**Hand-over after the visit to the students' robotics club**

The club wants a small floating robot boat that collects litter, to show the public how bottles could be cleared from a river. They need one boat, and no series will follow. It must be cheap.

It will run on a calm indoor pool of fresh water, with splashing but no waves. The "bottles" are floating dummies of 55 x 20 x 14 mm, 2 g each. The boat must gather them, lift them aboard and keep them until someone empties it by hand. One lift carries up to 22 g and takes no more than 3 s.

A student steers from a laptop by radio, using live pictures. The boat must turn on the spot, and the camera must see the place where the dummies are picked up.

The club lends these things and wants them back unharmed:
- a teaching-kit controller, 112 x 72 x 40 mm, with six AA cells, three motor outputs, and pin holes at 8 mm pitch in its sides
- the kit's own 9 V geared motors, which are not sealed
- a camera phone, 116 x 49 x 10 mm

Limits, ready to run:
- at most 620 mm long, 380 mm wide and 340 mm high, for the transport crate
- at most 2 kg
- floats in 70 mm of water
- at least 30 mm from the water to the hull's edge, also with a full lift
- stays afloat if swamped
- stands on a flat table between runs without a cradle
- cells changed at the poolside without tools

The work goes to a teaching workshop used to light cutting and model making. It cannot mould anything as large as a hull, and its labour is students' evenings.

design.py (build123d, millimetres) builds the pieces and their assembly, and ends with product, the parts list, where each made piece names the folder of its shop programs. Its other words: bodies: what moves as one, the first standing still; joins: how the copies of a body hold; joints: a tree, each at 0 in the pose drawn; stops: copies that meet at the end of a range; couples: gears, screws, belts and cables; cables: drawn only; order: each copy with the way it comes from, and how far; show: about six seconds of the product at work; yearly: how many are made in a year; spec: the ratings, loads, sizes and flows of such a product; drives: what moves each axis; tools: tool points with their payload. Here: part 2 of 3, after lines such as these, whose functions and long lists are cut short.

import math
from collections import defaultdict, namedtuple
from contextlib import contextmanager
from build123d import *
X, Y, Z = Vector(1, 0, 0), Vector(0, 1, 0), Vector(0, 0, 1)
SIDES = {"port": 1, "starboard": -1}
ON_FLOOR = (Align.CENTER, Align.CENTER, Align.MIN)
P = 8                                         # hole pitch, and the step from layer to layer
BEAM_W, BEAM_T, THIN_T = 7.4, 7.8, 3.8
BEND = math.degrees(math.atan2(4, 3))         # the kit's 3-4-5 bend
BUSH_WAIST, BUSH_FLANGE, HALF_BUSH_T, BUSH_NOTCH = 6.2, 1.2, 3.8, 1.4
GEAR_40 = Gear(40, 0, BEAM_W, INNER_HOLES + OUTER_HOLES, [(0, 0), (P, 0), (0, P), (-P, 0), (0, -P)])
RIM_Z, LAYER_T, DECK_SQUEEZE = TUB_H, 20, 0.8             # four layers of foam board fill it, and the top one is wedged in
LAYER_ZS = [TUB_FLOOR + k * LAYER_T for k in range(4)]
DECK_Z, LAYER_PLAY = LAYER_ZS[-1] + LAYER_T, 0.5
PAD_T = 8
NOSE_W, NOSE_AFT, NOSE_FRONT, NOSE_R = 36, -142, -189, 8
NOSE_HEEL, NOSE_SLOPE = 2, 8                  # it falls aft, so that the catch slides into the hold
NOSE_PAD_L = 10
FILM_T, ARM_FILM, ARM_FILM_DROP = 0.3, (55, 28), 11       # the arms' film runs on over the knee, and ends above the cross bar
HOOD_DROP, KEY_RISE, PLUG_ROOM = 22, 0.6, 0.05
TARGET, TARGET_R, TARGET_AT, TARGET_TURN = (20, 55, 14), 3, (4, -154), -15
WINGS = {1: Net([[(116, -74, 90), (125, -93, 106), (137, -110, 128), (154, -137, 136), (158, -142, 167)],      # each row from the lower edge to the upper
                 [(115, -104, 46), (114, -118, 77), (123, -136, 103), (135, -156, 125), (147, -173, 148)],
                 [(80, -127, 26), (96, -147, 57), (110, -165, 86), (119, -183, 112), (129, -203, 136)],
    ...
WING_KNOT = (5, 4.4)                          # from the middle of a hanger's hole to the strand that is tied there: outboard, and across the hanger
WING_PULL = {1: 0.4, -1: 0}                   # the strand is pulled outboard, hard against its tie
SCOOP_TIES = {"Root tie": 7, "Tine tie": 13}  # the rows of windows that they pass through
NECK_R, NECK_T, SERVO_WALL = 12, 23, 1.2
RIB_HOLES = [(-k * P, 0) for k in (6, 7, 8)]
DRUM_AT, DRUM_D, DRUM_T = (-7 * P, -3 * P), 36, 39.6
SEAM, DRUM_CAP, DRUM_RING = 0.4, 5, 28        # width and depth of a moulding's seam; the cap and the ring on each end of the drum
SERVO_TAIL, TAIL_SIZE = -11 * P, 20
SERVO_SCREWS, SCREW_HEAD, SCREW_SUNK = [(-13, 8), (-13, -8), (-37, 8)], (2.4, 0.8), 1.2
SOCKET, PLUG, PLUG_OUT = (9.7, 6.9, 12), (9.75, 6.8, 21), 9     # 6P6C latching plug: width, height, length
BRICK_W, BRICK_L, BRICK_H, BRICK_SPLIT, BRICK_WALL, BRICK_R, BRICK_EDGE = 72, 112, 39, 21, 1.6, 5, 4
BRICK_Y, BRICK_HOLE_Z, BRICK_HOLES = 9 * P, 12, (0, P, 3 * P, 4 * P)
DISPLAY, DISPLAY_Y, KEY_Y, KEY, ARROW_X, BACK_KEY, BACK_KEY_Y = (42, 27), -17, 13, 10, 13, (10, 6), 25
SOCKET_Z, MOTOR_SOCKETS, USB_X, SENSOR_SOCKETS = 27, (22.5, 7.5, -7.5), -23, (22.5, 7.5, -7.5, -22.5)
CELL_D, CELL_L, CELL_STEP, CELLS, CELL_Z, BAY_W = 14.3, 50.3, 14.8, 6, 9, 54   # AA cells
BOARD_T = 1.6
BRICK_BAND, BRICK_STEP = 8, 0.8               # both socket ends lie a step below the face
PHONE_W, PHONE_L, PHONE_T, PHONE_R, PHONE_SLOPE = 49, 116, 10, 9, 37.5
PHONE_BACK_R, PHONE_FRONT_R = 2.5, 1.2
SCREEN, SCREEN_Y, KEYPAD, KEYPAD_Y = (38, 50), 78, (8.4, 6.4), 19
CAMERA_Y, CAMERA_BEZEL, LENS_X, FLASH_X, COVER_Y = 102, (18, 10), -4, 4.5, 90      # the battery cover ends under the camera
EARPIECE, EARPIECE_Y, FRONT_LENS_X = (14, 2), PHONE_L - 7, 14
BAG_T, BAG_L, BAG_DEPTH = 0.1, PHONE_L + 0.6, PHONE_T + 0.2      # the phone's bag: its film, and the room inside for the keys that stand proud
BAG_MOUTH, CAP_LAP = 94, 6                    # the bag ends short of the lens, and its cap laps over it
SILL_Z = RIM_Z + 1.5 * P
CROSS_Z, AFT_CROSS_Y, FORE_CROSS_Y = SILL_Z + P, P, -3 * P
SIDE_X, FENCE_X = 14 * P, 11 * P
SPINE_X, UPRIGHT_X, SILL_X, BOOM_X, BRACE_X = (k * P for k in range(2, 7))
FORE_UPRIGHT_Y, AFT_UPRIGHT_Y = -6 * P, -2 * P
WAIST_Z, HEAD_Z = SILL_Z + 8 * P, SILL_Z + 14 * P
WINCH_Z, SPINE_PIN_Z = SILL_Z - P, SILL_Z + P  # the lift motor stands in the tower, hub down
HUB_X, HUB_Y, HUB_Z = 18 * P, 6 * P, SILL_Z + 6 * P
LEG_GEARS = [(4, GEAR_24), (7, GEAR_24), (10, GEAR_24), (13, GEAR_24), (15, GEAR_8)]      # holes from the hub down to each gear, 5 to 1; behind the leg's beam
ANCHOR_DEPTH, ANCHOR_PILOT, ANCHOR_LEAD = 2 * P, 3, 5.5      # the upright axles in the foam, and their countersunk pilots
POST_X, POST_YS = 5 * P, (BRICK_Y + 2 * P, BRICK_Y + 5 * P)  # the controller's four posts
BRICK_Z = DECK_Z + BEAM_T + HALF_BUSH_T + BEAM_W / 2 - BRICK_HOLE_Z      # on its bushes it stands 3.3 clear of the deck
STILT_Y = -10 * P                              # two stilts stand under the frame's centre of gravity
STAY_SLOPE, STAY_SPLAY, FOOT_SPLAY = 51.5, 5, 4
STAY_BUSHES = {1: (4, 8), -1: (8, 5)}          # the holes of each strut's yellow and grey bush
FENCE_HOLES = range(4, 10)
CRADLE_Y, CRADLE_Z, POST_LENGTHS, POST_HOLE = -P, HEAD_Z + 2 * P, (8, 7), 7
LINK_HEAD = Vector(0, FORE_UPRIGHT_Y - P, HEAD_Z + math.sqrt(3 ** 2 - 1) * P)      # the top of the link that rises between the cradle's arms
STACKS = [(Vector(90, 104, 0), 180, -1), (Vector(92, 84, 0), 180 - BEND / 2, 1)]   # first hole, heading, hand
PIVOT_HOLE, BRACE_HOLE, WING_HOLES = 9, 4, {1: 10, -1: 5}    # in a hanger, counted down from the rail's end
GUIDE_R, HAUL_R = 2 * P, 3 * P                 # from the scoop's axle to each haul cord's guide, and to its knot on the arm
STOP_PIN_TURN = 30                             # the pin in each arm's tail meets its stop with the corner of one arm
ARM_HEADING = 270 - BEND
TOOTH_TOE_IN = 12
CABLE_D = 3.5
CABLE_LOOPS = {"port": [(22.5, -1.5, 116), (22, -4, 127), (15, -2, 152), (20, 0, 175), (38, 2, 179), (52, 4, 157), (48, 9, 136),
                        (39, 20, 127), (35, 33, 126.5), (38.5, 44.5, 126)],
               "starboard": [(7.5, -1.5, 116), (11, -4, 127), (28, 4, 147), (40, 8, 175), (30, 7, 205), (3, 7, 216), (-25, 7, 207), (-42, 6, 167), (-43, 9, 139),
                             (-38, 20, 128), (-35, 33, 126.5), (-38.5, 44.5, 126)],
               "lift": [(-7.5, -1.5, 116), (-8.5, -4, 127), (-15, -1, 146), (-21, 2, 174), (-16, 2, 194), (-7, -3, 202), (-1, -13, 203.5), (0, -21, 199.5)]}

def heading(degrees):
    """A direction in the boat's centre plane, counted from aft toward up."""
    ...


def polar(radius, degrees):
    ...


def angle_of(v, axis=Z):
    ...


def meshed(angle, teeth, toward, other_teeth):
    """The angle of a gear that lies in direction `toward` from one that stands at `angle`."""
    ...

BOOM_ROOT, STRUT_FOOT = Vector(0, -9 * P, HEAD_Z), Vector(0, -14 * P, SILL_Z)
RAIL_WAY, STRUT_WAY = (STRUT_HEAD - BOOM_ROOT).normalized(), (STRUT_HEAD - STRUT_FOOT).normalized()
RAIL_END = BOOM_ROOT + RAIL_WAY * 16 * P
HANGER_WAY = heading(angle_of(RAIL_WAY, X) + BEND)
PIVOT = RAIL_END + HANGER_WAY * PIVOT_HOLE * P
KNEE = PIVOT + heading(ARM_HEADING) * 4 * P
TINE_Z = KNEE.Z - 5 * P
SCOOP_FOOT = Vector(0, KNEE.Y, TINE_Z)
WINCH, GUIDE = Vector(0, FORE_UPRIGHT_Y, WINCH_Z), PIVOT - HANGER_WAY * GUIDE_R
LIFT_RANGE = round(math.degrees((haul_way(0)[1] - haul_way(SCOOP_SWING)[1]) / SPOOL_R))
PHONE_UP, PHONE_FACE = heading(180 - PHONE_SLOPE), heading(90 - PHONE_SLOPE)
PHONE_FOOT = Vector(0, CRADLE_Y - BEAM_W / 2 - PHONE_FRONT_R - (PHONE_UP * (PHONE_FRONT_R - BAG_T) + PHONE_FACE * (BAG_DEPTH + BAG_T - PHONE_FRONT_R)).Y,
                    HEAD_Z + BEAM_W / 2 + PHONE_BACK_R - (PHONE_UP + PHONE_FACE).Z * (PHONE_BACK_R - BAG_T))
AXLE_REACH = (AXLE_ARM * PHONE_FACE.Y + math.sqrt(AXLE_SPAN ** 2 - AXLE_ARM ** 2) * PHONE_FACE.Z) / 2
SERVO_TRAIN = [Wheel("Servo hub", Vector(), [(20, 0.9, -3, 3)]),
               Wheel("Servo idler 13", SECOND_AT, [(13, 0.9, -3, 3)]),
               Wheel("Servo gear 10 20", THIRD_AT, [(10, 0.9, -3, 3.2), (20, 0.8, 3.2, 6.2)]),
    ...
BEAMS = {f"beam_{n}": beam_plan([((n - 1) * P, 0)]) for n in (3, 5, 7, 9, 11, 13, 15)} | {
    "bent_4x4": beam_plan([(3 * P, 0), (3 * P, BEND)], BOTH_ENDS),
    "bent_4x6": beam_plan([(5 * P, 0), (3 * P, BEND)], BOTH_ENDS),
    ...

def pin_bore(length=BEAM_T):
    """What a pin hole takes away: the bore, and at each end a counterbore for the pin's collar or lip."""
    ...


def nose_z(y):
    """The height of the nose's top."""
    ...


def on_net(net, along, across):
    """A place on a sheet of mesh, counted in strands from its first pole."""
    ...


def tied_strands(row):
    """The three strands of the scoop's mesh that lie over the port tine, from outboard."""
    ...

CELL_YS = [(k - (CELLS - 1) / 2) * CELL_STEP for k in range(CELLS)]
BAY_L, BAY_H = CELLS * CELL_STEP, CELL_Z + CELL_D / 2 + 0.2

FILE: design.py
def make_controller_base():
    bore = pin_bore(P)
    with BuildPart() as part:
        with BuildSketch():
            RectangleRounded(BRICK_W, BRICK_L, BRICK_R)
        extrude(amount=BRICK_SPLIT)
        chamfer(part.edges().group_by(Axis.Z)[0], 2)
        Box(BAY_W, BAY_L, BAY_H, align=ON_FLOOR, mode=Mode.SUBTRACT)
        with Locations((0, 0, BAY_H + BRICK_WALL)):
            Box(BRICK_W - 6, BRICK_L - 6, BRICK_SPLIT, align=ON_FLOOR, mode=Mode.SUBTRACT)
        with Locations(*[(0, side * (BRICK_L + BAY_L) / 4, BRICK_WALL + 1) for side in (1, -1)]):
            Box(BRICK_W - 8, (BRICK_L - BAY_L) / 2 - 2 * BRICK_WALL, BRICK_SPLIT - 3, align=ON_FLOOR, mode=Mode.SUBTRACT)
        with Locations(*[Pos(side * (BRICK_W - P) / 2, y, BRICK_HOLE_Z) * Rot(0, 90, 0) for side in (1, -1) for y in BRICK_HOLES]):
            add(bore, mode=Mode.SUBTRACT)
    return part.part


def key_sketches(play=0.0):
    """The enter key, one arrow key and the back key, each about its own middle."""
    with BuildSketch() as enter:
        RectangleRounded(KEY + play, KEY + play, 1.5)
    with BuildSketch() as arrow:
        RegularPolygon(KEY * 0.65 + play, 3)
        fillet(arrow.vertices(), 1)
    with BuildSketch() as back:
        RectangleRounded(BACK_KEY[0] + play, BACK_KEY[1] + play, 1.5)
    return enter.sketch, arrow.sketch, back.sketch


def make_controller_cover():
    enter, arrow, back = key_sketches(0.3)
    with BuildPart() as part:
        with BuildSketch(Plane.XY.offset(BRICK_SPLIT)):
            RectangleRounded(BRICK_W, BRICK_L, BRICK_R)
        extrude(amount=BRICK_H - BRICK_SPLIT)
        fillet(part.edges().group_by(Axis.Z)[-1], BRICK_EDGE)
        offset(amount=-BRICK_WALL, openings=part.faces().sort_by(Axis.Z)[0])
        with BuildSketch(Plane.XY.offset(BRICK_H)):
            with Locations((0, DISPLAY_Y)):
                Rectangle(*DISPLAY)
            with Locations((0, KEY_Y)):
                add(enter)
                with PolarLocations(ARROW_X, 2):
                    add(arrow)
            with Locations((0, BACK_KEY_Y)):
                add(back)
            with Locations((3 - BRICK_W / 2, 4)):                  # loudspeaker slots
                with GridLocations(1, 4, 1, 5):
                    Rectangle(8, 1.4)
        extrude(amount=-BRICK_R, mode=Mode.SUBTRACT)
        with Locations(*[(0, side * BRICK_L / 2, BRICK_H) for side in (1, -1)]):
            Box(BRICK_W, 2 * BRICK_BAND, 2 * BRICK_STEP, mode=Mode.SUBTRACT)
        with Locations((0, (DISPLAY_Y + KEY_Y) / 2, BRICK_H)):     # the seam from the display to the keys
            Box(SEAM, KEY_Y - DISPLAY_Y, 2 * SEAM, mode=Mode.SUBTRACT)
        ends = [(x, -BRICK_L / 2) for x in (*MOTOR_SOCKETS, USB_X)] + [(x, BRICK_L / 2) for x in SENSOR_SOCKETS]
        with Locations(*[(x, y, SOCKET_Z) for x, y in ends]):
            Box(SOCKET[0] + 0.3, 2 * BRICK_R, SOCKET[1] + 0.3, mode=Mode.SUBTRACT)
    return part.part


def make_controller_board():
    """The main board with its sockets, processors, motor bridges, radio module and loudspeaker."""
    floor, inner = BAY_H + BRICK_WALL, BRICK_L / 2 - BRICK_WALL
    with BuildPart() as part:
        with Locations((0, 0, floor)):
            Box(BRICK_W - 6.2, BRICK_L - 6.2, BOARD_T, align=ON_FLOOR)
        for xs, side in (((*MOTOR_SOCKETS, USB_X), -1), (SENSOR_SOCKETS, 1)):
            with Locations(*[(x, side * (inner - 7.5), floor + BOARD_T) for x in xs]):
                Box(SOCKET[0] + 3, 12, SOCKET_Z + 5.5 - floor - BOARD_T, align=ON_FLOOR)
            with Locations(*[(x, side * BRICK_L / 2, SOCKET_Z) for x in xs]):
                Box(SOCKET[0], 2 * SOCKET[2], SOCKET[1], mode=Mode.SUBTRACT)
        for x, y, *size in ((0, 0, 12, 12, 1.4), (-18, 24, 7, 7, 1), (18, -30, 10, 6, 2), (2, -30, 10, 6, 2), (20, 20, 14, 22, 3)):
            with Locations((x, y, floor + BOARD_T)):
                Box(*size, align=ON_FLOOR)
        with Locations((-22, 4, floor + BOARD_T)):
            Cylinder(8, 6, align=ON_FLOOR)
    return part.part


def make_controller_display():
    with BuildPart() as part:
        with Locations((0, DISPLAY_Y, BRICK_H - BRICK_WALL)):
            Box(*DISPLAY, BRICK_WALL - 0.4, align=ON_FLOOR)
            Box(DISPLAY[0] + 6, DISPLAY[1] + 6, 3, align=(Align.CENTER, Align.CENTER, Align.MAX))
    return part.part


def make_controller_key(number):
    outline = key_sketches()[number]
    with BuildPart() as part:
        extrude(outline, amount=BRICK_WALL + KEY_RISE)
        fillet(part.edges().group_by(Axis.Z)[-1], 0.5)
        Box(KEY + 1.5, BACK_KEY[1] + 1, 1, align=(Align.CENTER, Align.CENTER, Align.MAX))
    return part.part


def make_controller_lid():
    with BuildPart() as part:
        Box(BAY_W, BAY_L, CELL_Z - CELL_D / 2 - 0.2, align=ON_FLOOR)
    return part.part


def make_controller_contacts():
    gap = (BAY_W - CELL_L) / 2
    with BuildPart() as part:
        with Locations((BAY_W / 2 - 0.15, 0, CELL_Z)):
            Box(0.3, BAY_L - 2, 9)
        with Locations(*[Pos(BAY_W / 2 - gap / 2, y, CELL_Z) * Rot(0, 90, 0) for y in CELL_YS]):
            Cylinder(2, gap)
    return part.part


def make_cell():
    with BuildPart() as part:
        Cylinder(CELL_D / 2, CELL_L - 1.2, align=ON_FLOOR)
        chamfer(part.edges().filter_by(GeomType.CIRCLE), 0.4)
        Cylinder(2.55, CELL_L, align=ON_FLOOR)
    return part.part


# ================================================================ bought phone
def phone_outline(inset=0.0):
    with BuildSketch() as outline:
        with Locations((0, PHONE_L / 2)):
            RectangleRounded(PHONE_W - 2 * inset, PHONE_L - 2 * inset, PHONE_R - inset)
    return outline.sketch


def make_phone_back():
    outline = phone_outline()
    with BuildPart() as part:
        extrude(outline, amount=PHONE_T / 2)
        fillet(part.edges().group_by(Axis.Z)[0], PHONE_BACK_R)
        with BuildSketch():                                       # the seams round the camera's bezel and across the battery cover
            with Locations((0, CAMERA_Y)):
                RectangleRounded(*CAMERA_BEZEL, 2)
                RectangleRounded(*[size - 2 * SEAM for size in CAMERA_BEZEL], 2 - SEAM, mode=Mode.SUBTRACT)
            with Locations((0, COVER_Y)):
                Rectangle(PHONE_W, SEAM)
        extrude(amount=SEAM, mode=Mode.SUBTRACT)
        with BuildSketch():                                       # camera window and flash
            with Locations((LENS_X, CAMERA_Y)):
                RectangleRounded(7, 7, 1.5)
            with Locations((FLASH_X, CAMERA_Y)):
                SlotOverall(5, 3)
        extrude(amount=0.6, mode=Mode.SUBTRACT)
        with Locations((LENS_X, CAMERA_Y, 0.2)):
            Cylinder(2.5, 1, align=ON_FLOOR)
    return part.part


def make_phone_frame():
    outline, well = phone_outline(), phone_outline(2)
    with BuildPart() as part:
        with BuildSketch(Plane.XY.offset(PHONE_T / 2)):
            add(outline)
        extrude(amount=PHONE_T / 2)
        fillet(part.edges().group_by(Axis.Z)[-1], PHONE_FRONT_R)
        with BuildSketch(Plane.XY.offset(PHONE_T - 1.5)):
            add(well)
        extrude(amount=2, mode=Mode.SUBTRACT)
        with BuildSketch(Plane.XZ.offset(-PHONE_L)):               # power key and headphone socket
            with Locations((0, PHONE_T * 0.7)):
                SlotOverall(9, 2.5)
        extrude(amount=-0.5)
        with Locations(Pos(13, PHONE_L, PHONE_T * 0.68) * Rot(90, 0, 0)):
            Cylinder(1.5, 12, mode=Mode.SUBTRACT)
    return part.part


def make_phone_face():
    outline = phone_outline(2)
    with BuildPart() as part:
        with BuildSketch(Plane.XY.offset(PHONE_T - 1.5)):
            add(outline)
            with Locations((0, SCREEN_Y)):
                Rectangle(*SCREEN, mode=Mode.SUBTRACT)
            with Locations((0, EARPIECE_Y)):
                SlotOverall(*EARPIECE, mode=Mode.SUBTRACT)
            with Locations((FRONT_LENS_X, EARPIECE_Y - 1)):
                Circle(1.2, mode=Mode.SUBTRACT)
        extrude(amount=1.1)
        with BuildSketch(Plane.XY.offset(PHONE_T - 0.4)):          # the earpiece's surround, and the keys
            with Locations((0, EARPIECE_Y)):
                SlotOverall(*[size + 1.6 for size in EARPIECE])
                SlotOverall(*EARPIECE, mode=Mode.SUBTRACT)
            with Locations((0, KEYPAD_Y)):
                with GridLocations(*KEYPAD, 5, 4):
                    RectangleRounded(KEYPAD[0] - 1, KEYPAD[1] - 1, 1)
            with Locations((0, 42)):
                RectangleRounded(12, 12, 2.5)
                with GridLocations(28, 7, 2, 2):
                    RectangleRounded(12, 5, 1)
        extrude(amount=0.5)
    return part.part


def make_phone_screen():
    with BuildPart() as part:
        with Locations((0, SCREEN_Y, PHONE_T - 1.5)):
            Box(*SCREEN, 1.1, align=ON_FLOOR)
    return part.part


def bag_block(inset=0.0):
    """The outside of the phone's bag, or what lies so far inside it."""
    grow = BAG_T - inset
    with BuildPart() as part:
        with BuildSketch(Plane.XY.offset(-grow)):
            with Locations((0, BAG_L / 2)):
                RectangleRounded(PHONE_W + 2 * grow, BAG_L + 2 * grow, PHONE_R - inset)
        extrude(amount=BAG_DEPTH + 2 * grow)
        fillet(part.edges().group_by(Axis.Z)[0], PHONE_BACK_R - inset)
        fillet(part.edges().group_by(Axis.Z)[-1], PHONE_FRONT_R - inset)
    return part.part


def make_phone_bag():
    """It is open toward the phone's head."""
    outside, room = bag_block(), bag_block(BAG_T)
    with BuildPart() as part:
        add(outside)
        with Locations((0, BAG_MOUTH, 0)):
            Box(2 * PHONE_W, BAG_L, 4 * PHONE_T, align=(Align.CENTER, Align.MIN, Align.CENTER), mode=Mode.SUBTRACT)
        add(room, mode=Mode.SUBTRACT)
    return part.part


def make_bag_cap():
    """It fits over the bag's outside, and is open toward the phone's foot."""
    outside, room = bag_block(-BAG_T), bag_block()
    with BuildPart() as part:
        add(outside)
        with Locations((0, BAG_MOUTH - CAP_LAP, 0)):
            Box(2 * PHONE_W, BAG_L, 4 * PHONE_T, align=(Align.CENTER, Align.MAX, Align.CENTER), mode=Mode.SUBTRACT)
        add(room, mode=Mode.SUBTRACT)
    return part.part


# ================================================================ the pieces
DARK, GREY, WHITE, BLACK = "#62646b plastic", "#b4b6ba plastic", "#f1f1ee plastic", "#1b1b1d plastic"
ORANGE, BLUE, YELLOW = "#f07f1c plastic", "#2f5fd0 plastic", "#e6cf3c plastic"
SERVO = "LEGO NXT servo motor 9842, 9 V 5 W, with 48:1 gearbox, encoder and thermal fuse"
CONTROLLER = "LEGO NXT controller 9841, 9 V, three motor bridges, Bluetooth"
PHONE = "Nokia E55 camera phone with its own protected 3.7 V cell"
ACETAL = "acetal (POM)"
AXLES = {"Grey axle": (GREY, (3, 5, 7, 8, 9, 11)), "Black axle": (BLACK, (2, 3, 4, 6, 7, 8, 10))}
COLOURS = {DARK: "dark grey", GREY: "light grey", WHITE: "white", BLACK: "black", ORANGE: "orange", YELLOW: "yellow"}
KIT = {"beam_3": "beam 32523", "beam_5": "beam 32316", "beam_7": "beam 32524", "beam_9": "beam 40490", "beam_11": "beam 32525",
       "beam_13": "beam 41239", "beam_15": "beam 32278", "bent_4x4": "bent beam 32348", "bent_4x6": "bent beam 6629",
       "scoop_arm": "bent beam 32271", "angle_3x5": "angle beam 32526", "double_bent": "double bent beam 32009",
       "thin_2": "thin beam 41677", "thin_3": "thin beam 6632", "thin_4": "thin beam 32449",
       "cross_block": "cross block 6536", "long_cross_block": "cross block 42003",
       "bush": "bush 3713", "half_bush": "half bush 32123", "joiner": "axle joiner 59443", "tooth": "tooth ornament 41669",
       "gear_8": "spur gear 3647", "gear_24": "spur gear 3648", "gear_40": "spur gear 3649"}
KIT_PIECES = {                                # piece: its shape in the kit, and its colour
    **{f"Dark beam {n}": (f"beam_{n}", DARK) for n in (3, 5, 7, 9, 11, 13, 15)},
    **{f"White beam {n}": (f"beam_{n}", WHITE) for n in (9, 11, 13, 15)},
    "Grey beam 15": ("beam_15", GREY),
    "Black thin beam 2": ("thin_2", BLACK),
    "Grey thin beam 3": ("thin_3", GREY),
    **{f"Dark thin beam {n}": (f"thin_{n}", DARK) for n in (3, 4)},
    **{f"Black beam {n}": (f"beam_{n}", BLACK) for n in (3, 5)},
    "Bent beam 4x4": ("bent_4x4", DARK),
    "Bent beam 4x6": ("bent_4x6", DARK),
    "Angle beam": ("angle_3x5", DARK),
    "Double bent beam": ("double_bent", DARK),
    "Scoop arm": ("scoop_arm", DARK),
    "Dark cross block": ("cross_block", DARK),
    "Grey cross block": ("cross_block", GREY),
    "Black cross block": ("cross_block", BLACK),
    "Dark long block": ("long_cross_block", DARK),
    "Grey long block": ("long_cross_block", GREY),
    "Black long block": ("long_cross_block", BLACK),
    "Grey bush": ("bush", GREY),
    "Dark bush": ("bush", DARK),
    "Black bush": ("bush", BLACK),
    "Yellow half bush": ("half_bush", YELLOW),
    "Black half bush": ("half_bush", BLACK),
    "Grey half bush": ("half_bush", GREY),
    "Joiner": ("joiner", BLACK),
    "Tooth": ("tooth", ORANGE),
    **{f"Gear {n}": (f"gear_{n}", GREY) for n in (8, 24, 40)}}
TIES = {"Wing tie": 70, "Root tie": 70, "Tine tie": 70, "Spool tie": 90, "Haul tie": 50}      # cut lengths, with the knot


def made(folder, finish, material="ABS", **more):
    return {"folder": folder, "material": material, "finish": finish, **more}


def bought(name, finish, material, **more):
    return {"bought": name, "finish": finish, "material": material, **more}


pieces = {
    "Tub": bought("household basin, PP, 335 x 228 x 90 mm", "#a6c1e0 plastic", "PP"),
    "Foam deck": made("deck", WHITE, "foam"),
    "Upper foam": made("upper_foam", WHITE, "foam"),
    "Middle foam": made("middle_foam", WHITE, "foam"),
    "Floor foam": made("floor_foam", WHITE, "foam"),
    "Pink pad": made("pink_pad", "#e9b9c4 plastic", "foam"),
    "Nose pad": made("nose_pad", WHITE, "foam"),
    "Chute nose": made("nose", WHITE, "foam"),
    "Root block": made("root_block", BLACK, ACETAL),
    "Hold lining": bought("clear PVC wrapping film off the roll, 130 x 90 mm, crumpled", "clear", "PVC"),
    "Arm film": made("arm_film", "clear", "PET"),
    "Port wing": bought("plaster mesh off the roll, 5 mm pitch, 146 x 111 mm, edges taped", WHITE, "PP"),
    "Starboard wing": bought("plaster mesh off the roll, 5 mm pitch, 141 x 141 mm, edges taped", WHITE, "PP"),
    "Scoop mesh": bought("plaster mesh off the roll, 5 mm pitch, 151 x 106 mm", WHITE, "PP"),
    "Splash film": made("splash_film", "clear", "PET"),
    "Lid film": made("lid_film", "clear", "PET"),
    "Target": bought("floating litter, foam wrapped in red tape, 55 mm", "#c2302a plastic", "foam", grams=2, prop=True),
    "Port propeller": made("left_propeller", "#a070cf plastic", "resin"),
    "Starboard propeller": made("propeller", "#c6d431 plastic", "resin"),
    **{piece: bought(f"Technic {KIT[shape]}, {COLOURS[colour]}", colour, ACETAL if shape.startswith("gear") else "ABS")
       for piece, (shape, colour) in KIT_PIECES.items()},
    "Friction pin": bought("Technic friction pin 2780", BLACK, ACETAL),
    **{piece: bought("Technic long friction pin 6558", colour, ACETAL) for piece, colour in (("Long pin", BLUE), ("Grey long pin", GREY), ("Black long pin", BLACK))},
    **{piece: bought("Technic axle pin with friction 43093", colour, ACETAL) for piece, colour in (("Axle pin", BLUE), ("Grey axle pin", GREY), ("Black axle pin", BLACK))},
    **{piece: bought("Technic long axle pin with friction 18651", colour, ACETAL) for piece, colour in (("Black stub pin", BLACK), ("Grey stub pin", GREY))},
    **{f"{kind} {n}": bought(f"Technic cross axle, {n} modules", colour, ACETAL) for kind, (colour, sizes) in AXLES.items() for n in sizes},
    "Stop axle 3": bought("Technic cross axle with end stop 24316", GREY, ACETAL),
    "Stop axle 8": bought("Technic cross axle with end stop 55013", BLACK, ACETAL),
    **{piece: bought(f"nylon cord 0.8 mm, {length} mm long", WHITE, "nylon cord") for piece, length in TIES.items()},
    "Servo case": bought(SERVO, WHITE, "ABS", grams=24),
    "Servo screw": bought(SERVO, "blackened steel", "steel"),
    "Servo stator": bought(SERVO, "zinc steel", "steel", grams=32),
    "Servo rotor": bought(SERVO, "copper", "steel", grams=15),
    "Servo hub": bought(SERVO, ORANGE, ACETAL, grams=5),
    **{wheel.piece: bought(SERVO, BLACK, ACETAL, grams=0.6) for wheel in (*SERVO_TRAIN[1:-2], SERVO_TRAIN[-1])},
    "Servo encoder board": bought(SERVO, "#1f6b3a plastic", "FR4", grams=0.5),
    "Plug": bought("NXT cable plug, 6P6C with offset latch", "#3a3a3e plastic", "PC", grams=2),
    "Controller base": bought(CONTROLLER, "#8f9297 plastic", "ABS", grams=48),
    "Controller cover": bought(CONTROLLER, WHITE, "ABS", grams=24),
    "Controller board": bought(CONTROLLER, "#1f6b3a plastic", "FR4", grams=50),
    "Controller display": bought(CONTROLLER, "#6e7873 plastic", "glass", grams=14),
    "Enter key": bought(CONTROLLER, ORANGE, "ABS", grams=0.4),
    "Arrow key": bought(CONTROLLER, GREY, "ABS", grams=0.3),
    "Stop key": bought(CONTROLLER, DARK, "ABS", grams=0.3),
    "Battery lid": bought(CONTROLLER, DARK, "ABS", grams=9),
    "Battery contacts": bought(CONTROLLER, "chrome", "steel", grams=2.5),
    "Cell": {"bought": "CELL AA", "grams": 23},
    "Phone back": bought(PHONE, BLACK, "PC", grams=45),
    "Phone frame": bought(PHONE, "chrome", "PC", grams=38),
    "Phone face": bought(PHONE, "#2c2c30 plastic", "PC", grams=7),
    "Phone screen": bought(PHONE, "#8d8c94 plastic", "glass", grams=8),
    "Phone bag": bought("clear PVC bag, 0.1 mm film, cut off 94 mm deep and folded round the phone", "clear", "PVC"),
    "Bag cap": bought("clear PVC bag, 0.1 mm film, cut off 29 mm deep and folded round the phone's head", "clear", "PVC"),
}

# ================================================================ putting it together
# Each copy is listed once, in the order of assembly, with the way that it comes from.
Copy = namedtuple("Copy", "name piece at along axis")
copies, places, bodies = [], defaultdict(list), {"hull": []}
order, joins, joints, couples, anchors = [], [], [], [], []
open_steps, open_bodies = [order], ["hull"]
TRAVEL = 3 * P


def listed(v):
    return [round(c, 4) for c in v]


def square_to(axis):
    return Y if abs(axis.X) > 0.9 else X


def note(piece, at, along, axis):
    """Enters a copy with its x along `along` and its z along `axis`; gives its name."""
    places[piece].append(Plane(at, x_dir=along, z_dir=axis).location)
    copies.append(Copy(f"{piece}-{len(places[piece])}", piece, at, along, axis))
    bodies.setdefault(open_bodies[-1], []).append(copies[-1].name)
    return copies[-1].name


def step(names, way, travel=TRAVEL):
    open_steps[-1].append({"put": names, "from": listed(way), "travel": travel})


def put(piece, at, along, axis, way=None, travel=TRAVEL):
    name = note(piece, at, along, axis)
    step([name], axis if way is None else way, travel)
    return name


@contextmanager
def built_aside(name, way, travel):
    open_steps.append([])
    yield
    order.append({"group": name, "steps": open_steps.pop()})
    step([f"@{name}"], way, travel)


@contextmanager
def turning(name, at, axis, on="hull", **more):
    joints.append({"name": name, "type": "hinge", "on": on, "moves": name, "at": listed(at), "axis": listed(axis), **more})
    with part_of(name):
        yield


@contextmanager
def part_of(body):
    open_bodies.append(body)
    yield
    open_bodies.pop()


def bent(piece, at, along, toward, way, travel=TRAVEL):
    """A bent beam whose first leg runs `along` and which then turns `toward`."""
    return put(piece, at, along, along.cross(toward).normalized(), way, travel)


def cross_block(piece, at, along, cross_axis, way, travel=TRAVEL):
    """Its cross hole is at `at`; the pin holes follow `along`."""
    return put(piece, at, along, along.cross(cross_axis), way, travel)


def pins(spots, way, piece="Friction pin", far_end=None, arms=None):
    """Pins with their collars on the spots. far_end: where the long part, or the cross part, points."""
    axis = way if far_end is None else far_end
    step([note(piece, at, square_to(axis) if arms is None else arms, axis) for at in spots], way)


def long_pins(spots, far_end, way):
    pins(spots, way, "Long pin", far_end)


def black_pins(spots, far_end, way):
    pins(spots, way, "Black long pin", far_end)


def axle_pins(spots, far_end, way, arms=None):
    pins(spots, way, "Axle pin", far_end, arms)


def stub_pin(at, way, piece="Black stub pin", arms=None):
    """Its pin goes into the hole behind `at`, and two modules of axle stand out along `way`."""
    pins([at], way, piece, way, arms)


def axle(piece, start, axis, way=None, arms=None):
    """An axle that begins at the face of a layer and runs along `axis`."""
    return put(piece, start + axis * 0.1, square_to(axis) if arms is None else arms, axis, way, (int(piece.split()[-1]) + 1) * P)


def bush(at, way, piece="Grey bush", arms=None, travel=TRAVEL):
    return put(piece, at, square_to(way) if arms is None else arms, way, travel=travel)


def anchor(piece, x, y, way=Z, arms=None):
    """An upright axle that is pushed into the foam."""
    anchors.append((x, y, ANCHOR_DEPTH))
    joins.append([axle(piece, Vector(x, y, DECK_Z - ANCHOR_DEPTH), Z, way, arms), "Foam deck-1", "press"])


def tie(piece, at, along, axis, *held):
    """A turn of cord round the copies that it holds together."""
    name = note(piece, at, along, axis)
    open_steps[-1].append({"put": [name], "in_place": "tied"})
    joins.extend([name, other, "tie"] for other in held)


def mesh_with(follower, leader):
    """follower and leader: each its joint, its gear and the number of teeth."""
    axes = [Vector(joint["axis"]) for joint in joints if joint["name"] in (follower[0], leader[0])]
    ratio = -axes[0].dot(axes[1]) * leader[2] / follower[2]
    couples.append({"follows": follower[0], "drive": leader[0], "ratio": round(ratio, 6), "between": [follower[1], leader[1]]})


def servo(name, hub, neck, ribs, hub_way, **limits):
    """A servo motor whose neck runs from the drum along `neck`; gives its stator and rotor. A hub with a range is the axis itself."""
    axis = neck.cross(ribs)
    spot = lambda at: hub + neck * at.X + ribs * at.Y
    names = [note("Servo case", hub, neck, axis), *(note(piece, spot(Vector(DRUM_AT)), neck, axis) for piece in ("Servo stator", "Servo encoder board"))]
    names += [note("Servo screw", spot(Vector(at)) - axis * (NECK_T / 2 - SCREW_SUNK), neck, -axis) for at in SERVO_SCREWS]
    angle, wheels = math.degrees(math.atan2(hub_way.dot(ribs), hub_way.dot(neck))), []
    for before, wheel in zip([None, *SERVO_TRAIN], SERVO_TRAIN):
        joint = name if limits and not before else f"{name} {wheel.piece.removeprefix('Servo ')}"
        if before:
            teeth, other_teeth = before.toothings[-1][0], wheel.toothings[0][0]
            angle = meshed(angle, teeth, angle_of(wheel.at - before.at), other_teeth)
        with turning(joint, spot(wheel.at), -axis, **({} if before else limits)):
            wheels.append((joint, note(wheel.piece, spot(wheel.at), spot(polar(1, angle)) - hub, axis)))
        if before:
            mesh_with((*wheels[-1], other_teeth), (*wheels[-2], teeth))
    step(names + [copy for _, copy in wheels], Z)
    plug = put("Plug", spot(Vector(SERVO_TAIL + SOCKET[2], DRUM_AT[1])), axis, -neck)
    joins.append([plug, names[0], "press"])
    motor_plugs[name] = copies[-1]
    return [names[1], wheels[-2][1]]


def deck():
    """The controller's four posts are pushed up through two backing beams and the top layer, and bushes clamp them there; the other layers are stuck on below."""
    layers, under = [put("Foam deck", Z * LAYER_ZS[-1], X, Z)], LAYER_ZS[-1] - BEAM_T
    for y in POST_YS:
        put("Dark beam 11", Vector(-POST_X, y, under + BEAM_T / 2), X, Z, -Z)
        for side in SIDES.values():
            at = lambda z: Vector(side * POST_X, y, z)
            anchors.append((side * POST_X, y, LAYER_T))
            joins.append([axle("Stop axle 8", at(under), Z, -Z), layers[0], "press"])
            bush(at(DECK_Z + BEAM_T / 2), Z, travel=5 * P)
            bush(at(DECK_Z + BEAM_T + HALF_BUSH_T / 2), Z, "Black half bush", travel=4 * P)
    for piece, z in zip(("Upper foam", "Middle foam", "Floor foam"), LAYER_ZS[-2::-1]):
        layers.append(put(piece, Z * z, X, Z, -Z))
        joins.append([*layers[-2:], "glue"])                   # solvent-free foam adhesive


def lift_frame():
    """The lift motor stands between two spines, with uprights and sills laid on from each side."""
    motors["lift"] = servo("lift", WINCH, -Z, -Y, Z, range=[0, LIFT_RANGE])
    low_rib, _, high_rib = (WINCH_Z - along for along, _ in RIB_HOLES)
    axle("Grey axle 7", Vector(-3.5 * P, FORE_UPRIGHT_Y, high_rib), X)
    for side in SIDES.values():
        out, uprights = X * side, (FORE_UPRIGHT_Y, AFT_UPRIGHT_Y)
        at = lambda x, y, z=SILL_Z: Vector(side * x, y, z)
        long_pins([at(SPINE_X - P / 2, FORE_UPRIGHT_Y, low_rib)], out, out)
        put("Dark beam 7", WINCH + out * SPINE_X, Z, out)
        cross_block("Black cross block", at(SPINE_X, FORE_UPRIGHT_Y, high_rib), -Z, X, out)
        pins([at(SPINE_X + P / 2, FORE_UPRIGHT_Y, SPINE_PIN_Z)], out)
        for y in uprights:
            put("Dark beam 15", at(UPRIGHT_X, y), Z, out)
        pins([at(UPRIGHT_X + P / 2, y) for y in uprights], out)
        put("Dark beam 15", at(SILL_X, 0), -Y, out)
        pins([at(SILL_X + P / 2, y) for y in (0, -P, FORE_CROSS_Y - P, FORE_CROSS_Y - 2 * P, STILT_Y + 2 * P, STILT_Y + P)], out)
        long_pins([at(SILL_X + P / 2, STRUT_FOOT.Y)], out, out)
        cross_block("Grey long block", at(BOOM_X, STILT_Y), Y, Z, out)
        for y in (AFT_CROSS_Y, FORE_CROSS_Y):
            cross_block("Grey long block", at(BOOM_X, y), -Y, Z, out)


def winch():
    """An axle through the lift motor's hub, with a spool for a haul cord under each sill."""
    with part_of("lift"):
        axle("Black axle 10", WINCH - X * 5 * P, X, arms=Z)
        for side in SIDES.values():
            out = X * side
            bush(WINCH + out * UPRIGHT_X, out, arms=Z)
            drum = bush(WINCH + out * SILL_X, out, arms=Z)
            bush(WINCH + out * (SILL_X + 0.75 * P), out, "Grey half bush", Z)
            tie("Spool tie", WINCH + out * SILL_X, Z, out, drum)


def tower():
    """Side rails and braces of the tower, and the cross beams that tie its two sides together."""
    fore, aft = FORE_UPRIGHT_Y - P, FORE_UPRIGHT_Y + P
    for side in SIDES.values():
        out = X * side
        at = lambda x, y, z: Vector(side * x, y, z)
        face = UPRIGHT_X + P / 2
        pins([at(face, FORE_UPRIGHT_Y, HEAD_Z), at(face, AFT_UPRIGHT_Y, WAIST_Z), at(face, AFT_UPRIGHT_Y, WAIST_Z + P)], out)
        pins([at(face, FORE_UPRIGHT_Y, WAIST_Z + 4 * P)], out, "Black stub pin", -out)
        long_pins([at(face, FORE_UPRIGHT_Y, WAIST_Z)], out, out)
        long_pins([at(face, AFT_UPRIGHT_Y, HEAD_Z)], -out, out)
        cross_block("Dark cross block", at(UPRIGHT_X, FORE_CROSS_Y, WAIST_Z), -Z, X, out)
        axle_pins([at(face, FORE_CROSS_Y, WAIST_Z)], -out, out)
        put("Dark beam 9", at(SILL_X, CRADLE_Y, HEAD_Z), -Y, out)
        put("Dark beam 7", at(SILL_X, FORE_UPRIGHT_Y, WAIST_Z), Y, out)
        put("Dark beam 7", at(SILL_X, AFT_UPRIGHT_Y, WAIST_Z + P), heading(90 + BEND), out)
        axle_pins([at(face, CRADLE_Y, HEAD_Z)], -out, -out)
        cross_block("Grey cross block", at(UPRIGHT_X, CRADLE_Y, HEAD_Z), -Z, X, -out)
        axle_pins([at(UPRIGHT_X - P / 2, FORE_UPRIGHT_Y, WAIST_Z + P)], -out, -out)
        cross_block("Black cross block", at(SPINE_X, FORE_UPRIGHT_Y, WAIST_Z + P), Z, X, -out, 2 * P)
        cross_block("Black cross block", at(SPINE_X, FORE_UPRIGHT_Y, HEAD_Z - P), Z, X, Z)
        put("Black thin beam 2", at(UPRIGHT_X - 0.75 * P, FORE_UPRIGHT_Y, WAIST_Z + 3 * P), Z, -out, travel=2 * P)
    axle("Black axle 7", Vector(-3.5 * P, FORE_UPRIGHT_Y, WAIST_Z + 3 * P), X)
    for z, holes, pin in ((WAIST_Z + 2 * P, 5, "Long pin"), (HEAD_Z, 7, "Black long pin")):
        put(f"Dark beam {holes}", Vector(-(holes // 2) * P, aft, z), X, Y, Z)
        pins([Vector(side * SPINE_X, fore + P / 2, z) for side in SIDES.values()], -Y, pin, Y)
    put("Dark beam 5", Vector(-2 * P, fore, WAIST_Z + 2 * P), X, -Y, travel=2 * P)
    for k in (-1, 0, 1):
        cross_block("Dark cross block", Vector(k * P, FORE_UPRIGHT_Y, HEAD_Z - P), Y, X, -Y)
    axle("Black axle 8", Vector(-4 * P, FORE_UPRIGHT_Y, HEAD_Z - P), X)
    for side in SIDES.values():
        long_pins([Vector(side * (UPRIGHT_X + P / 2), AFT_UPRIGHT_Y - P, HEAD_Z)], -X * side, -X * side)
        cradle_seats.append(cross_block("Dark long block", Vector(side * SPINE_X, CRADLE_Y, HEAD_Z), -Y, Z, -X * side, 2 * P))


def tower_front():
    """The two legs of the link between the cradle's arms, and under the yoke the black blocks, the hanging pins and the bent beam over the hold."""
    fore, low = FORE_UPRIGHT_Y - P, WAIST_Z - 2 * P
    put("Dark beam 7", Vector(-3 * P, fore, low), X, -Y)
    for side in SIDES.values():
        out = X * side
        at = lambda x, ahead, z: Vector(side * x * P, fore - ahead * P, z)
        leg = (LINK_HEAD + out * P - at(2, 0, HEAD_Z)).normalized()
        put("Dark beam 5", at(2, 0, HEAD_Z) - leg * P, leg, -Y)
        black_pins([at(2, 0.5, low)], Y, -Y)
        cross_block("Grey cross block", at(3, 0, low - 2 * P), -out, Z, -Y)
        pins([at(2, 0.5, low - 2 * P)], -Y)
        put("Dark beam 3", at(2, 1, low), -Z, -Y)
        pins([at(2, 1.5, low - P)], -Y)
        put("Black beam 3", at(1, 2, low - P), out, -Y)
        axle("Grey axle 3", at(3, 0, low - 1.5 * P), -Z, -Z)
        for holes, piece in ((3, "Grey bush"), (4, "Dark bush")):
            bush(at(3, 0, low - holes * P), -Z, piece, travel=2 * P)
    black_pins([Vector(P, fore - P / 2, low)], -Y, -Y)
    cross_block("Dark cross block", Vector(0, fore - 2 * P, low), X, Z, -Y)
    bent("Bent beam 4x6", Vector(0, fore - 2 * P, low - P), -Y, X, -Y)
    axle("Black axle 2", Vector(0, fore - 2 * P, low + P / 2), -Z, Z)

def stays():
    """The slanted yoke across the tower's front, and the struts whose forked feet reach down to the pink pads."""
    down, front = heading(180 + STAY_SLOPE), heading(90 + STAY_SLOPE)
    yoke = Vector(0, FORE_UPRIGHT_Y, WAIST_Z) + down * P + front * P
    for side in SIDES.values():
        out = X * side
        cross_block("Dark cross block", yoke - front * P + out * BOOM_X, -down, front, out)
        axle_pins([yoke - front * P / 2 + out * BOOM_X], -front, front)
        put("Dark beam 9", yoke + out * P, out, front)
        pins([yoke + front * P / 2 + out * k * P for k in (1, 2)], front)
    put("Dark beam 5", yoke + front * P - X * 2 * P, X, front)
    for side in SIDES.values():
        out, head = X * side, yoke + X * side * 9 * P
        stub_pin(yoke + out * 3 * P + front * P / 2, front)
        bush(yoke + out * 3 * P + front * 1.5 * P, front)
        splay = polar(1, STAY_SPLAY)
        way, wide = down * splay.X + out * splay.Y, out * splay.X - down * splay.Y
        hole = lambda k, layer, aside=0: head + way * k * P + front * (layer + 1) * P + wide * aside * P
        long_pins([hole(0, -0.5)], -front, front)
        put("Dark beam 9", hole(0, -2), way, -front)
        black_pins([hole(k, -1.5) for k in (3, 7)], front, front)
        cross_block("Black cross block", hole(7, -1, -1), wide, way, front)
        put("Dark beam 13", hole(0, 0), way, front)
        # the forked foot: a second beam is splayed outboard from a black connector
        black_pins([hole(10, 0.5)], front, front)
        cross_block("Black cross block", hole(10, 1, -1), wide, way, front)
        put("Black beam 3", hole(10, 2, -1), wide, front)
        pins([hole(10, 1.5, 1)], -front)
        foot = polar(1, FOOT_SPLAY)
        put("Dark beam 5", hole(10, 1, 1) - (way * foot.X + wide * foot.Y) * P, way * foot.X + wide * foot.Y, -front, travel=P + 1)
        for k, piece, layer in zip(STAY_BUSHES[side], ("Yellow half bush", "Grey bush"), (1.75, 1)):
            stub_pin(hole(k, 0.5), front, arms=way)
            bush(hole(k, layer), front, piece, way)


def boom():
    """Two rails from the tower's head to the bow, their struts, and the braced hangers that carry the scoop's axle."""
    for side in SIDES.values():
        out = X * side
        rail = lambda holes, x: BOOM_ROOT + RAIL_WAY * holes * P + out * x
        face = SILL_X + P / 2
        put("Dark beam 11", STRUT_FOOT + out * BOOM_X, STRUT_WAY, out)
        pins([rail(0, face)], out)
        put("Dark beam 7", rail(0, BOOM_X), RAIL_WAY, out)
        # the rail lies outboard of the hanger, clear of the way aboard
        pins([rail(k, BOOM_X + P / 2) for k in (2, 6, 12)], out)
        put("Dark beam 15", rail(2, BRACE_X), RAIL_WAY, out)
        hanger = lambda holes, x: rail(16, x) + HANGER_WAY * holes * P
        pins([rail(16, BOOM_X + P / 2)], -out, "Grey long pin", out)
        hangers[side] = put("Dark beam 11", hanger(0, BOOM_X), HANGER_WAY, -out)
        rest = PIVOT - HANGER_WAY * P                          # the haul cord's guide, and under it the stop for the arm's tail
        pins([spot + out * face for spot in (GUIDE, rest)], -out, "Grey axle pin", -out)
        bush(GUIDE + out * SILL_X, -out)
        lower_stops[side].append(bush(rest + out * (SILL_X + P / 4), -out, "Grey half bush"))
        knot = hanger(BRACE_HOLE, 0)
        way = (knot - STRUT_FOOT).normalized()
        brace = lambda holes, x: (knot + STRUT_FOOT) / 2 + way * (holes - 5) * P + out * x
        pins([knot + out * (BOOM_X + P / 2)], out)
        put("Dark beam 11", brace(0, BRACE_X), way, out)
        # the stacks outboard: a doubler on the brace, and knees that tie the hanger to the rail
        second, third, between = BRACE_X + P, BRACE_X + 2 * P, BRACE_X + P / 2
        pins([brace(k, between) for k in (2, 6)], out)
        put("Dark beam 7", brace(1, second), way, out)
        pins([rail(14, between)], out)
        pins([hanger(1, BOOM_X + P / 2)], out, "Grey long pin", out)
        bent("Bent beam 4x4", rail(13, second), RAIL_WAY, HANGER_WAY, out)
        axle("Black axle 3", hanger(3, BOOM_X - P / 2), out, arms=HANGER_WAY)
        axle_pins([rail(13, second + P / 2)], -out, out, RAIL_WAY)
        pins([rail(15, second + P / 2)], out, "Grey long pin" if side > 0 else "Friction pin", out)
        bent("Bent beam 4x4", rail(12, third), RAIL_WAY, HANGER_WAY, out)
        axle("Black axle 2", rail(15, second + P / 2) + HANGER_WAY * 3 * P, out, arms=HANGER_WAY)
        if side > 0:
            pins([rail(14, third + P / 2)], out)
            put("Dark beam 3", rail(13, third + P), RAIL_WAY, out)
        pins([rail(k, between) for k in (8, 9)], out)
        put("Dark beam 3", rail(7, second), RAIL_WAY, out)
        stub_pin(rail(7, second + P / 2), out, arms=RAIL_WAY)


def deck_frame():
    """Two white cross beams a side on upright axles, the side beams under their ends, and the tower's diagonal braces."""
    for side in SIDES.values():
        out = X * side
        at = lambda x, y, z=SILL_Z: Vector(side * x, y, z)
        for y, holes, length in ((AFT_CROSS_Y, 11, 7), (FORE_CROSS_Y, 14 + side, 8)):
            put(f"White beam {holes}", at(SIDE_X, y, CROSS_Z), -out, Z, out, holes * P)
            anchor(f"Grey axle {length}", side * BOOM_X, y, -Z)
            bush(at(BOOM_X, y, CROSS_Z + 0.75 * P), Z, "Grey half bush", travel=2 * P)
        anchor("Grey axle 5", side * BOOM_X, STILT_Y, -Z)
        for z in (SILL_Z - (BEAM_W + BEAM_T) / 2, DECK_Z + BEAM_T / 2):
            bush(at(BOOM_X, STILT_Y, z), -Z, travel=5 * P)
        pins([at(x, y, CROSS_Z - P / 2) for x, y in ((SIDE_X, AFT_CROSS_Y), (SIDE_X, FORE_CROSS_Y), (FENCE_X, FORE_CROSS_Y))], -Z)
        put("Dark beam 5", at(SIDE_X, FORE_CROSS_Y), Y, -Z)
        pins([at(SIDE_X, y, SILL_Z - P / 2) for y in (AFT_CROSS_Y - P, FORE_CROSS_Y + P)], -Z)
        put("Dark beam 13", at(SIDE_X, FORE_CROSS_Y - P, SILL_Z - P), Y, -Z)
        put("Dark beam 11", at(FENCE_X, FORE_CROSS_Y), -Y, -Z)
        stub_pin(at(SIDE_X - P, FORE_CROSS_Y, CROSS_Z + P / 2), Z, "Grey stub pin")
        anchor("Grey axle 9", side * 10 * P, FORE_CROSS_Y, -Z)
        head = at(UPRIGHT_X, FORE_CROSS_Y, WAIST_Z - P)
        foot = at(9 * P, FORE_CROSS_Y, head.Z - math.sqrt(7 ** 2 - 6 ** 2) * P)
        cross_block("Grey cross block", foot + out * P, -out, Z, Z, 2 * P)
        pins([foot - Y * P / 2], -Y)
        brace = "White beam 9" if side > 0 else "Dark beam 9"
        for name in (note("Friction pin", head - Y * P / 2, X, Y), note(brace, head - Y * P, (foot - head).normalized(), Y)):
            open_steps[-1].append({"put": [name], "path": [listed(-Y * (P + 0.1)), listed(out * 4 * P)]})
        axle_pins([at(SIDE_X, HUB_Y, SILL_Z - P / 2)], Z, Z)


def fasten_frame():
    """Once the frame stands on the deck, loose axles are pushed down through its beams."""
    for side in SIDES.values():
        anchor("Grey axle 8", side * 8 * P, FORE_CROSS_Y)
        for k in FENCE_HOLES:
            anchor("Grey axle 9", side * FENCE_X, FORE_CROSS_Y - k * P)


def drive(name, side):
    """A servo motor on two legs, and the hanging gear column down to its propeller.
    Gives the bush, the place and the turn of its propeller."""
    out = X * side
    at = lambda inboard, aft, drop: Vector(side * (HUB_X - inboard * P), HUB_Y + aft * P, HUB_Z - drop * P)
    motors[f"{name} propeller"] = servo(name, at(0, 0, 0), out, Z, Z)
    black_pins([at(k, -0.5, 2) for k in (1, 2)], Y, -Y)
    for aft in (-1, 1):
        put("Black beam 3", at(2, aft, 2), out, Y * aft)
        axle_pins([at(6, 1.5 * aft, 0)], Y * aft, Y * aft)
        pins([at(8, 1.5 * aft, 0)], Y * aft)
    bent("Double bent beam", at(6, -2, 0), -out, -Z, -Y)
    pins([at(10, -1.5, 6)], Y)
    put("Dark beam 11", at(10, -1, 6), out, Y)
    black_pins([at(k, -0.5, 6) for k in (5, 6, 7, 8)], Y, Y)
    cross_block("Dark long block", at(4, 0, 6), -out, Z, Y)
    cross_block("Dark long block", at(9, 0, 6), out, Z, Y)
    put("Dark beam 11", at(10, 1, 6), out, Y)
    pins([at(10, 1.5, 6)], Y)
    bent("Double bent beam", at(6, 2, 0), -out, -Z, Y)
    anchor("Grey axle 5", at(9, 0, 0).X, HUB_Y, -Z)
    put("Black beam 5", at(0, 0, 2), -Z, Y, out)
    black_pins([at(0, 1.5, drop) for drop in (2, 6)], -Y, Y)
    put("Grey beam 15", at(0, 2, 1), -Z, Y)
    with part_of(f"{name} hub"):
        axle("Grey axle 5", at(0, -1.5, 0), Y, arms=Z)
        bush(at(0, 2, 0), Y, arms=Z)
        upper = (f"{name} hub", put("Gear 40", at(0, 3, 0), Z, Y), GEAR_40.teeth)
    angle = 0
    for k, (drop, wheel) in enumerate(LEG_GEARS, 1):
        last, spot = k == len(LEG_GEARS), lambda aft: at(0, aft, drop)
        joint, angle = f"{name} propeller" if last else f"{name} idler {k}", meshed(angle, upper[2], 180, wheel.teeth)
        arms = Z.rotate(Axis.Y, angle)
        with turning(joint, spot(2), Y):
            if k == 1 or last:                                 # a bush keeps these two axles in; the others have a head in the beam's counterbore
                put("Black bush", spot(1), arms, Y, out)
                axle("Black axle 6" if last else "Grey axle 3", spot(-0.5 if last else 0.5), Y, arms=arms)
            else:
                axle("Stop axle 3", spot(1.5), Y, -Y, arms)
            lower = (joint, put(f"Gear {wheel.teeth}", spot(3), arms, Y), wheel.teeth)
            if last:
                insert, seat = bush(spot(4), Y, arms=arms), spot(3.5)
        mesh_with(upper, lower)
        upper = lower
    for drop in (3, 4, 5):
        pins([at(0, -0.5, drop)], -Y)
        cross_block("Black cross block", at(1, -1, drop), out, Z, -Y)
    if side < 0:
        pins([at(0, -1.5, drop) for drop in (2, 6)], -Y)
        put("Dark beam 9", at(0, -2, 2), -Z, -Y)
    return insert, seat, arms


def at_stern(x, aft, layer):
    """A place in the controller's cage, counted in holes and layers from the controller's first side hole."""
    return Vector(x * P, BRICK_Y + aft * P, BRICK_Z + BRICK_HOLE_Z + layer * P)


def controller():
    """The controller with its cells, and the four blocks by which it slides onto its posts."""
    base, top = Vector(0, BRICK_Y, BRICK_Z), Z * (BRICK_H - BRICK_WALL)
    names = [note(piece, base, X, Z) for piece in ("Controller base", "Controller cover", "Controller board", "Controller display")]
    names += [note("Enter key", base + top + Y * KEY_Y, X, Z), note("Stop key", base + top + Y * BACK_KEY_Y, X, Z)]
    for side in SIDES.values():
        names += [note("Arrow key", base + top + Vector(side * ARROW_X, KEY_Y), X * side, Z), note("Battery contacts", base, X * side, Z)]
    step(names, Z)
    for k, y in enumerate(CELL_YS):
        put("Cell", base + Vector(-CELL_L / 2 * (-1) ** k, y, CELL_Z), Y, X * (-1) ** k, -Z)
    lid = put("Battery lid", base, X, Z, -Z)
    joins.append([put("Lid film", base, X, -Z), lid, "glue"])
    joins.append([put("Splash film", base + Z * (BRICK_H + KEY_RISE + FILM_T), X, -Z, Z), "Controller cover-1", "glue"])      # tape
    for x in MOTOR_SOCKETS:
        joins.append([put("Plug", base + Vector(x, SOCKET[2] - BRICK_L / 2, SOCKET_Z), X, -Y), "Controller board-1", "press"])
    for side in SIDES.values():
        pins([at_stern(side * 4.5, y / P, 0) for y in BRICK_HOLES], X * side)
        for y in POST_YS:
            cross_block("Dark long block", Vector(side * POST_X, y, BRICK_Z + BRICK_HOLE_Z), -Y, Z, X * side)


def cage():
    """The beams round the controller's stern; they slip over its posts as one piece."""
    for side in SIDES.values():
        out = X * side
        at = lambda aft, layer, x=5: at_stern(side * x, aft, layer)
        put("Dark beam 11", at(2, 1), Y, Z)
        if side < 0:
            axle_pins([at(7, 0.5)], -Z, -Z)
            cross_block("Black long block", at(7, 0), out, Z, -Z)
        long_pins([at(aft, 1.5) for aft in (3, 6, 8)], Z, Z)
        pins([at(10, 1.5)], Z)
        axle_pins([at(11, 1.5)], Z, Z)
        put("Dark beam 5", at(6, 2), Y, Z)
        cross_block("Grey long block", at(11, 2), -out, Z, Z)
        axle_pins([at(9, 0.5)], -Z, -Z)
        cross_block("Dark long block", at(9, 0), -out, Z, -Z)
        pins([at(9.5, 0, x) for x in (3, 4)], Y)
    put("Dark beam 9", at_stern(-4, 10, 0), X, Y)
    put("White beam 11", at_stern(-5, 8, 3), X, Z)
    pins([at_stern(0, 8, 3.5)], Z)
    for layer in (3.75, 4.25):
        put("Dark thin beam 4", at_stern(0, 7, layer), Y, Z)
    axle("Black axle 4", at_stern(0, 7, 3.5), Z)
    bush(at_stern(0, 7, 5), Z)


def keepers():
    """One on each post. For new cells they are pulled off, and cage and controller lift off the posts, which stay in the deck."""
    for x, aft in ((5, 2), (5, 5), (-5, 5)):
        bush(at_stern(x, aft, 2), Z, "Black bush")
    cross_block("Black long block", at_stern(-5, 2, 2), -X, Z, Z)


def trim_stacks():
    """Two stacks of spare beams on the port quarter."""
    plan = BEAMS["bent_4x4"]
    for start, turn, hand in STACKS:
        along = polar(1, turn)
        across = Z.cross(along) * hand
        for hole, angle in (plan.holes[0], plan.holes[-1]):
            spot = start + along * hole.X + across * hole.Y
            anchor("Black axle 6", round(spot.X, 2), round(spot.Y, 2), arms=polar(1, turn + hand * angle))
        for layer in range(4):
            bent("Bent beam 4x4", start + Z * (DECK_Z + (layer + 0.5) * P), along, across, Z, 5 * P)


def cradle():
    """The phone's cradle: a ring of beams that is open toward the bow, two posts with a cross axle and two stub axles, and an arch over the keys.
    Gives what the phone rests on."""
    level = lambda layer: Z * (CRADLE_Z + layer * P)
    back, plan = Y * CRADLE_Y, BEAMS["double_bent"]
    rests = []
    put("Dark beam 7", back + level(-1) - X * 3 * P, X, Z)
    pins([back + level(-0.5) + X * side * 3 * P for side in SIDES.values()], Z)
    put("Dark beam 11", back + level(0) - X * 5 * P, X, Z)
    for side, post in zip(SIDES.values(), POST_LENGTHS):
        out = X * side
        along, toward, root = (out - Y).normalized(), (-out - Y).normalized(), back + out * 5 * P
        shoulder, post_at = (root + along * plan.holes[k][0].X + toward * plan.holes[k][0].Y for k in (2, POST_HOLE))
        axle_pins([root + level(-0.5)], -Z, -Z, along)
        bent("Double bent beam", root + level(-1), along, toward, -Z)
        toe = polar(1, -90 - side * TOOTH_TOE_IN)
        axle_pins([back + out * 4 * P + level(0.5)], Z, Z, toe)
        put("Tooth", back + out * 4 * P + level(1), toe, Z)
        axle_pins([shoulder + level(-0.5)], Z, Z)
        cross_block("Black cross block", shoulder + level(0), -out, Z, Z)
        foot = shoulder + level(0) - out * P
        head = Vector(side * 3 * P, foot.Y, foot.Z + math.sqrt((4 * P) ** 2 - (abs(foot.X) - 3 * P) ** 2))
        long_pins([foot - Y * P / 2], -Y, -Y)
        put("Dark beam 5", foot - Y * P, (head - foot).normalized(), -Y)
        pins([head - Y * P / 2], Y)
        stub_pin(post_at + level(-0.5), Z)
        put("Tooth", post_at + level(0), -out, Z)
        put("Joiner", post_at + level(1.5), X, Z)
        axle(f"Black axle {post}", post_at + level(1.5), Z)
        axle_y = post_at.Y - P
        heights = [PHONE_FOOT.Z + (off - (axle_y - PHONE_FOOT.Y) * PHONE_FACE.Y) / PHONE_FACE.Z for off in (-BEAM_W / 2 - BAG_T, BAG_DEPTH + BAG_T + AXLE_REACH + 0.3)]
        lower, upper = (post_at + Z * z for z in heights)
        cross_block("Grey cross block", lower, -Y, Z, Z, 7 * P)
        stub = lower - Y * P
        axle("Black axle 3", stub - out * P, out)
        rests.append(bush(stub - out * 0.75 * P, -out, "Black half bush", travel=P))
        bush(stub + out * 0.75 * P, out, "Black half bush")
        # the bar's block has its cross hole on the bar; its pin hole is on the post, where it is shut in from above and below
        bush(upper - Z * 0.75 * P, Z, "Grey half bush", travel=6 * P)
        cross_block("Grey cross block", upper - Y * P, Y, X, Z, 5 * P)
        bush(upper + Z * (P if side > 0 else 0.75 * P), Z, "Grey bush" if side > 0 else "Grey half bush", travel=4 * P)
    put("Dark beam 7", head, X, Y)
    axle("Black axle 10", Vector(-5 * P, axle_y, heights[1]), X)
    return rests


def phone(rests):
    """In its bag it slides in under the cross axle and stands against the cradle's rear beam."""
    across = PHONE_UP.cross(PHONE_FACE)
    with built_aside("phone", PHONE_UP, PHONE_L):
        back, *rest = (note(piece, PHONE_FOOT, across, PHONE_FACE) for piece in ("Phone back", "Phone frame", "Phone face", "Phone screen"))
        step([back, *rest], PHONE_UP, PHONE_L)
        bag = put("Phone bag", PHONE_FOOT, across, PHONE_FACE, -PHONE_UP, PHONE_L)
        joins.append([put("Bag cap", PHONE_FOOT, across, PHONE_FACE, PHONE_UP, 4 * P), bag, "glue"])      # tape
    joins.append([back, bag, "rests"])
    joins.extend([bag, support, "rests"] for support in (*rests, *cradle_seats))


def scoop():
    """Two bent arms, the black bar and block of the root, and two tines under a trough of mesh."""
    way, root, tines = heading(ARM_HEADING), lambda holes, x=0: KNEE - Z * holes * P + X * x, []
    for side in SIDES.values():
        bent("Scoop arm", PIVOT - way * 2 * P + X * side * UPRIGHT_X, way, -Z, X * side)
    axle("Black axle 10", root(2, -5 * P), X)
    block = put("Root block", root(3), X, -Y)
    joins.append([axle("Black axle 10", root(3, -5 * P), X), block, "press"])
    for side in SIDES.values():
        out, face = X * side, X * side * (UPRIGHT_X + P / 2)
        lower_stops[side].append(put("Grey axle pin", PIVOT - way * P + face, heading(angle_of(way - HANGER_WAY, X) + STOP_PIN_TURN), out))
        upper_stops.append([hangers[side], put("Grey stub pin", PIVOT + way * HAUL_R + face, Y, out)])
        tie("Haul tie", PIVOT + way * HAUL_R + out * SILL_X, Z, out, bush(PIVOT + way * HAUL_R + out * SILL_X, out))
        pins([root(1) + face], out)
        bent("Angle beam", root(1) + out * SILL_X, -Z, -Y, out)
        pins([root(5) + out * (SILL_X + P / 2)], out, "Black stub pin" if side > 0 else "Black axle pin", out)
        put("Grey thin beam 3", root(3) + out * (SILL_X + 0.75 * P), -Z, out)
        bush(root(2) + out * (SILL_X + 0.75 * P), out, "Grey half bush")
        pins([PIVOT + way * 2 * P + out * (UPRIGHT_X - P / 2)], -out, "Grey axle pin", -out, way)
        put("Dark thin beam 3", PIVOT + out * (UPRIGHT_X - 0.75 * P), way, -out, travel=2 * P)      # it keys the arm to the scoop's axle
        tine = lambda k, x: Vector(side * x, KNEE.Y - k * P, TINE_Z)
        pins([tine(k, SILL_X + P / 2) for k in (1, 2)], out)
        tines.append(put("Dark beam 11", tine(1, BOOM_X), -Y, out))
        pins([tine(k, BOOM_X + P / 2) for k in (10, 11)], out)
        put("Dark beam 7", tine(10, BRACE_X), -Y, out)
    top = heading(ARM_HEADING - 90)
    film = put("Arm film", KNEE + top * (BEAM_W / 2 + FILM_T), X, -top, top)
    joins.extend([film, f"Scoop arm-{k}", "glue"] for k in (1, 2))      # tape
    mesh = note("Scoop mesh", SCOOP_FOOT, X, Z)
    open_steps[-1].append({"put": [mesh], "path": [listed(-Y * P / 4), listed(Z * TRAVEL)]})
    for side, tine in zip(SIDES.values(), tines):
        for piece, row in SCOOP_TIES.items():
            tie(piece, SCOOP_FOOT + Vector(side * BOOM_X, tied_strands(row)[1].Y), X * side, -Y * side, tine, mesh)


def scoop_axle():
    """It turns in both hangers, and two bushes keep the arms between them."""
    way = heading(ARM_HEADING)
    with part_of("scoop"):
        for side in SIDES.values():
            put("Black bush", PIVOT + X * side * SILL_X, way, X, HANGER_WAY)
        axle("Grey axle 11", PIVOT - X * 5.5 * P, X, arms=way)


def wing_seat(side):
    """The hole of the hanger that a wing is tied to, and the way from there round the hanger's end or its front."""
    return RAIL_END + HANGER_WAY * WING_HOLES[side] * P + X * side * BOOM_X, HANGER_WAY if side > 0 else HANGER_WAY.cross(X)


def wing_origin(side):
    """The strand beside its corner window lies in the knot."""
    (hole, way), last = wing_seat(side), WINGS[side].cells[0]
    return hole + X * side * (WING_KNOT[0] + WING_PULL[side]) + way * WING_KNOT[1] - on_net(WINGS[side], *((last - 0.5, 0) if side > 0 else (last, 0.5)))


def wings():
    """Each wing's lower front corner is tied to a hanger; stay cords carry the rest, with the belly in the water."""
    for name, side in SIDES.items():
        (hole, way), out = wing_seat(side), X * side
        tie("Wing tie", hole, out, out.cross(way), hangers[side], put(f"{name.title()} wing", wing_origin(side), X, Z, out - Y))


def pads():
    for side in SIDES.values():
        joins.append([put("Pink pad", Z * (DECK_Z + PAD_T / 2), X * side, Z * side, Z), "Foam deck-1", "glue"])
    joins.append([put("Nose pad", Vector(0, NOSE_AFT - NOSE_PAD_L / 2, DECK_Z), X, Z), "Foam deck-1", "glue"])
    joins.append([put("Chute nose", Vector(0, NOSE_AFT, RIM_Z), Y, X, Z), "Nose pad-1", "glue"])
    lining = put("Hold lining", Vector(), X, Z)
    joins.extend([lining, support, "glue"] for support in ("Chute nose-1", "Foam deck-1"))      # double-sided tape


def catch():
    """One piece of litter lies on the nose."""
    up = heading(90 - NOSE_SLOPE)
    middle = Vector(*TARGET_AT, nose_z(TARGET_AT[1]) + FILM_T) + up * TARGET[2] / 2
    along = heading(-NOSE_SLOPE).rotate(Axis((0, 0, 0), up), TARGET_TURN)
    joins.append([put("Target", middle - along * TARGET[1] / 2, up.cross(along), along, Z), "Hold lining-1", "rests"])


def tangent(before, at, after):
    """The way of the circle through three spots, at the middle one."""
    return (at - before).normalized() * (after - at).length + (after - at).normalized() * (at - before).length


def run(diameter, finish, spots, first=None, last=None):
    """A cable or cord through the spots; first and last are its ways at the two ends."""
    ways = [first or spots[1] - spots[0], *(tangent(*three) for three in zip(spots, spots[1:], spots[2:])), last or spots[-1] - spots[-2]]
    return {"d": diameter, "finish": finish, "through": [["hull", listed(at), listed(way.normalized())] for at, way in zip(spots, ways)]}


def motor_cables():
    for x, (name, loop) in zip(MOTOR_SOCKETS, CABLE_LOOPS.items()):
        start, plug = Vector(x, BRICK_Y - BRICK_L / 2 - PLUG_OUT, BRICK_Z + SOCKET_Z), motor_plugs[name]
        yield run(CABLE_D, "black rubber", [start, *map(Vector, loop), plug.at + plug.axis * PLUG[2]], -Y, -plug.axis)
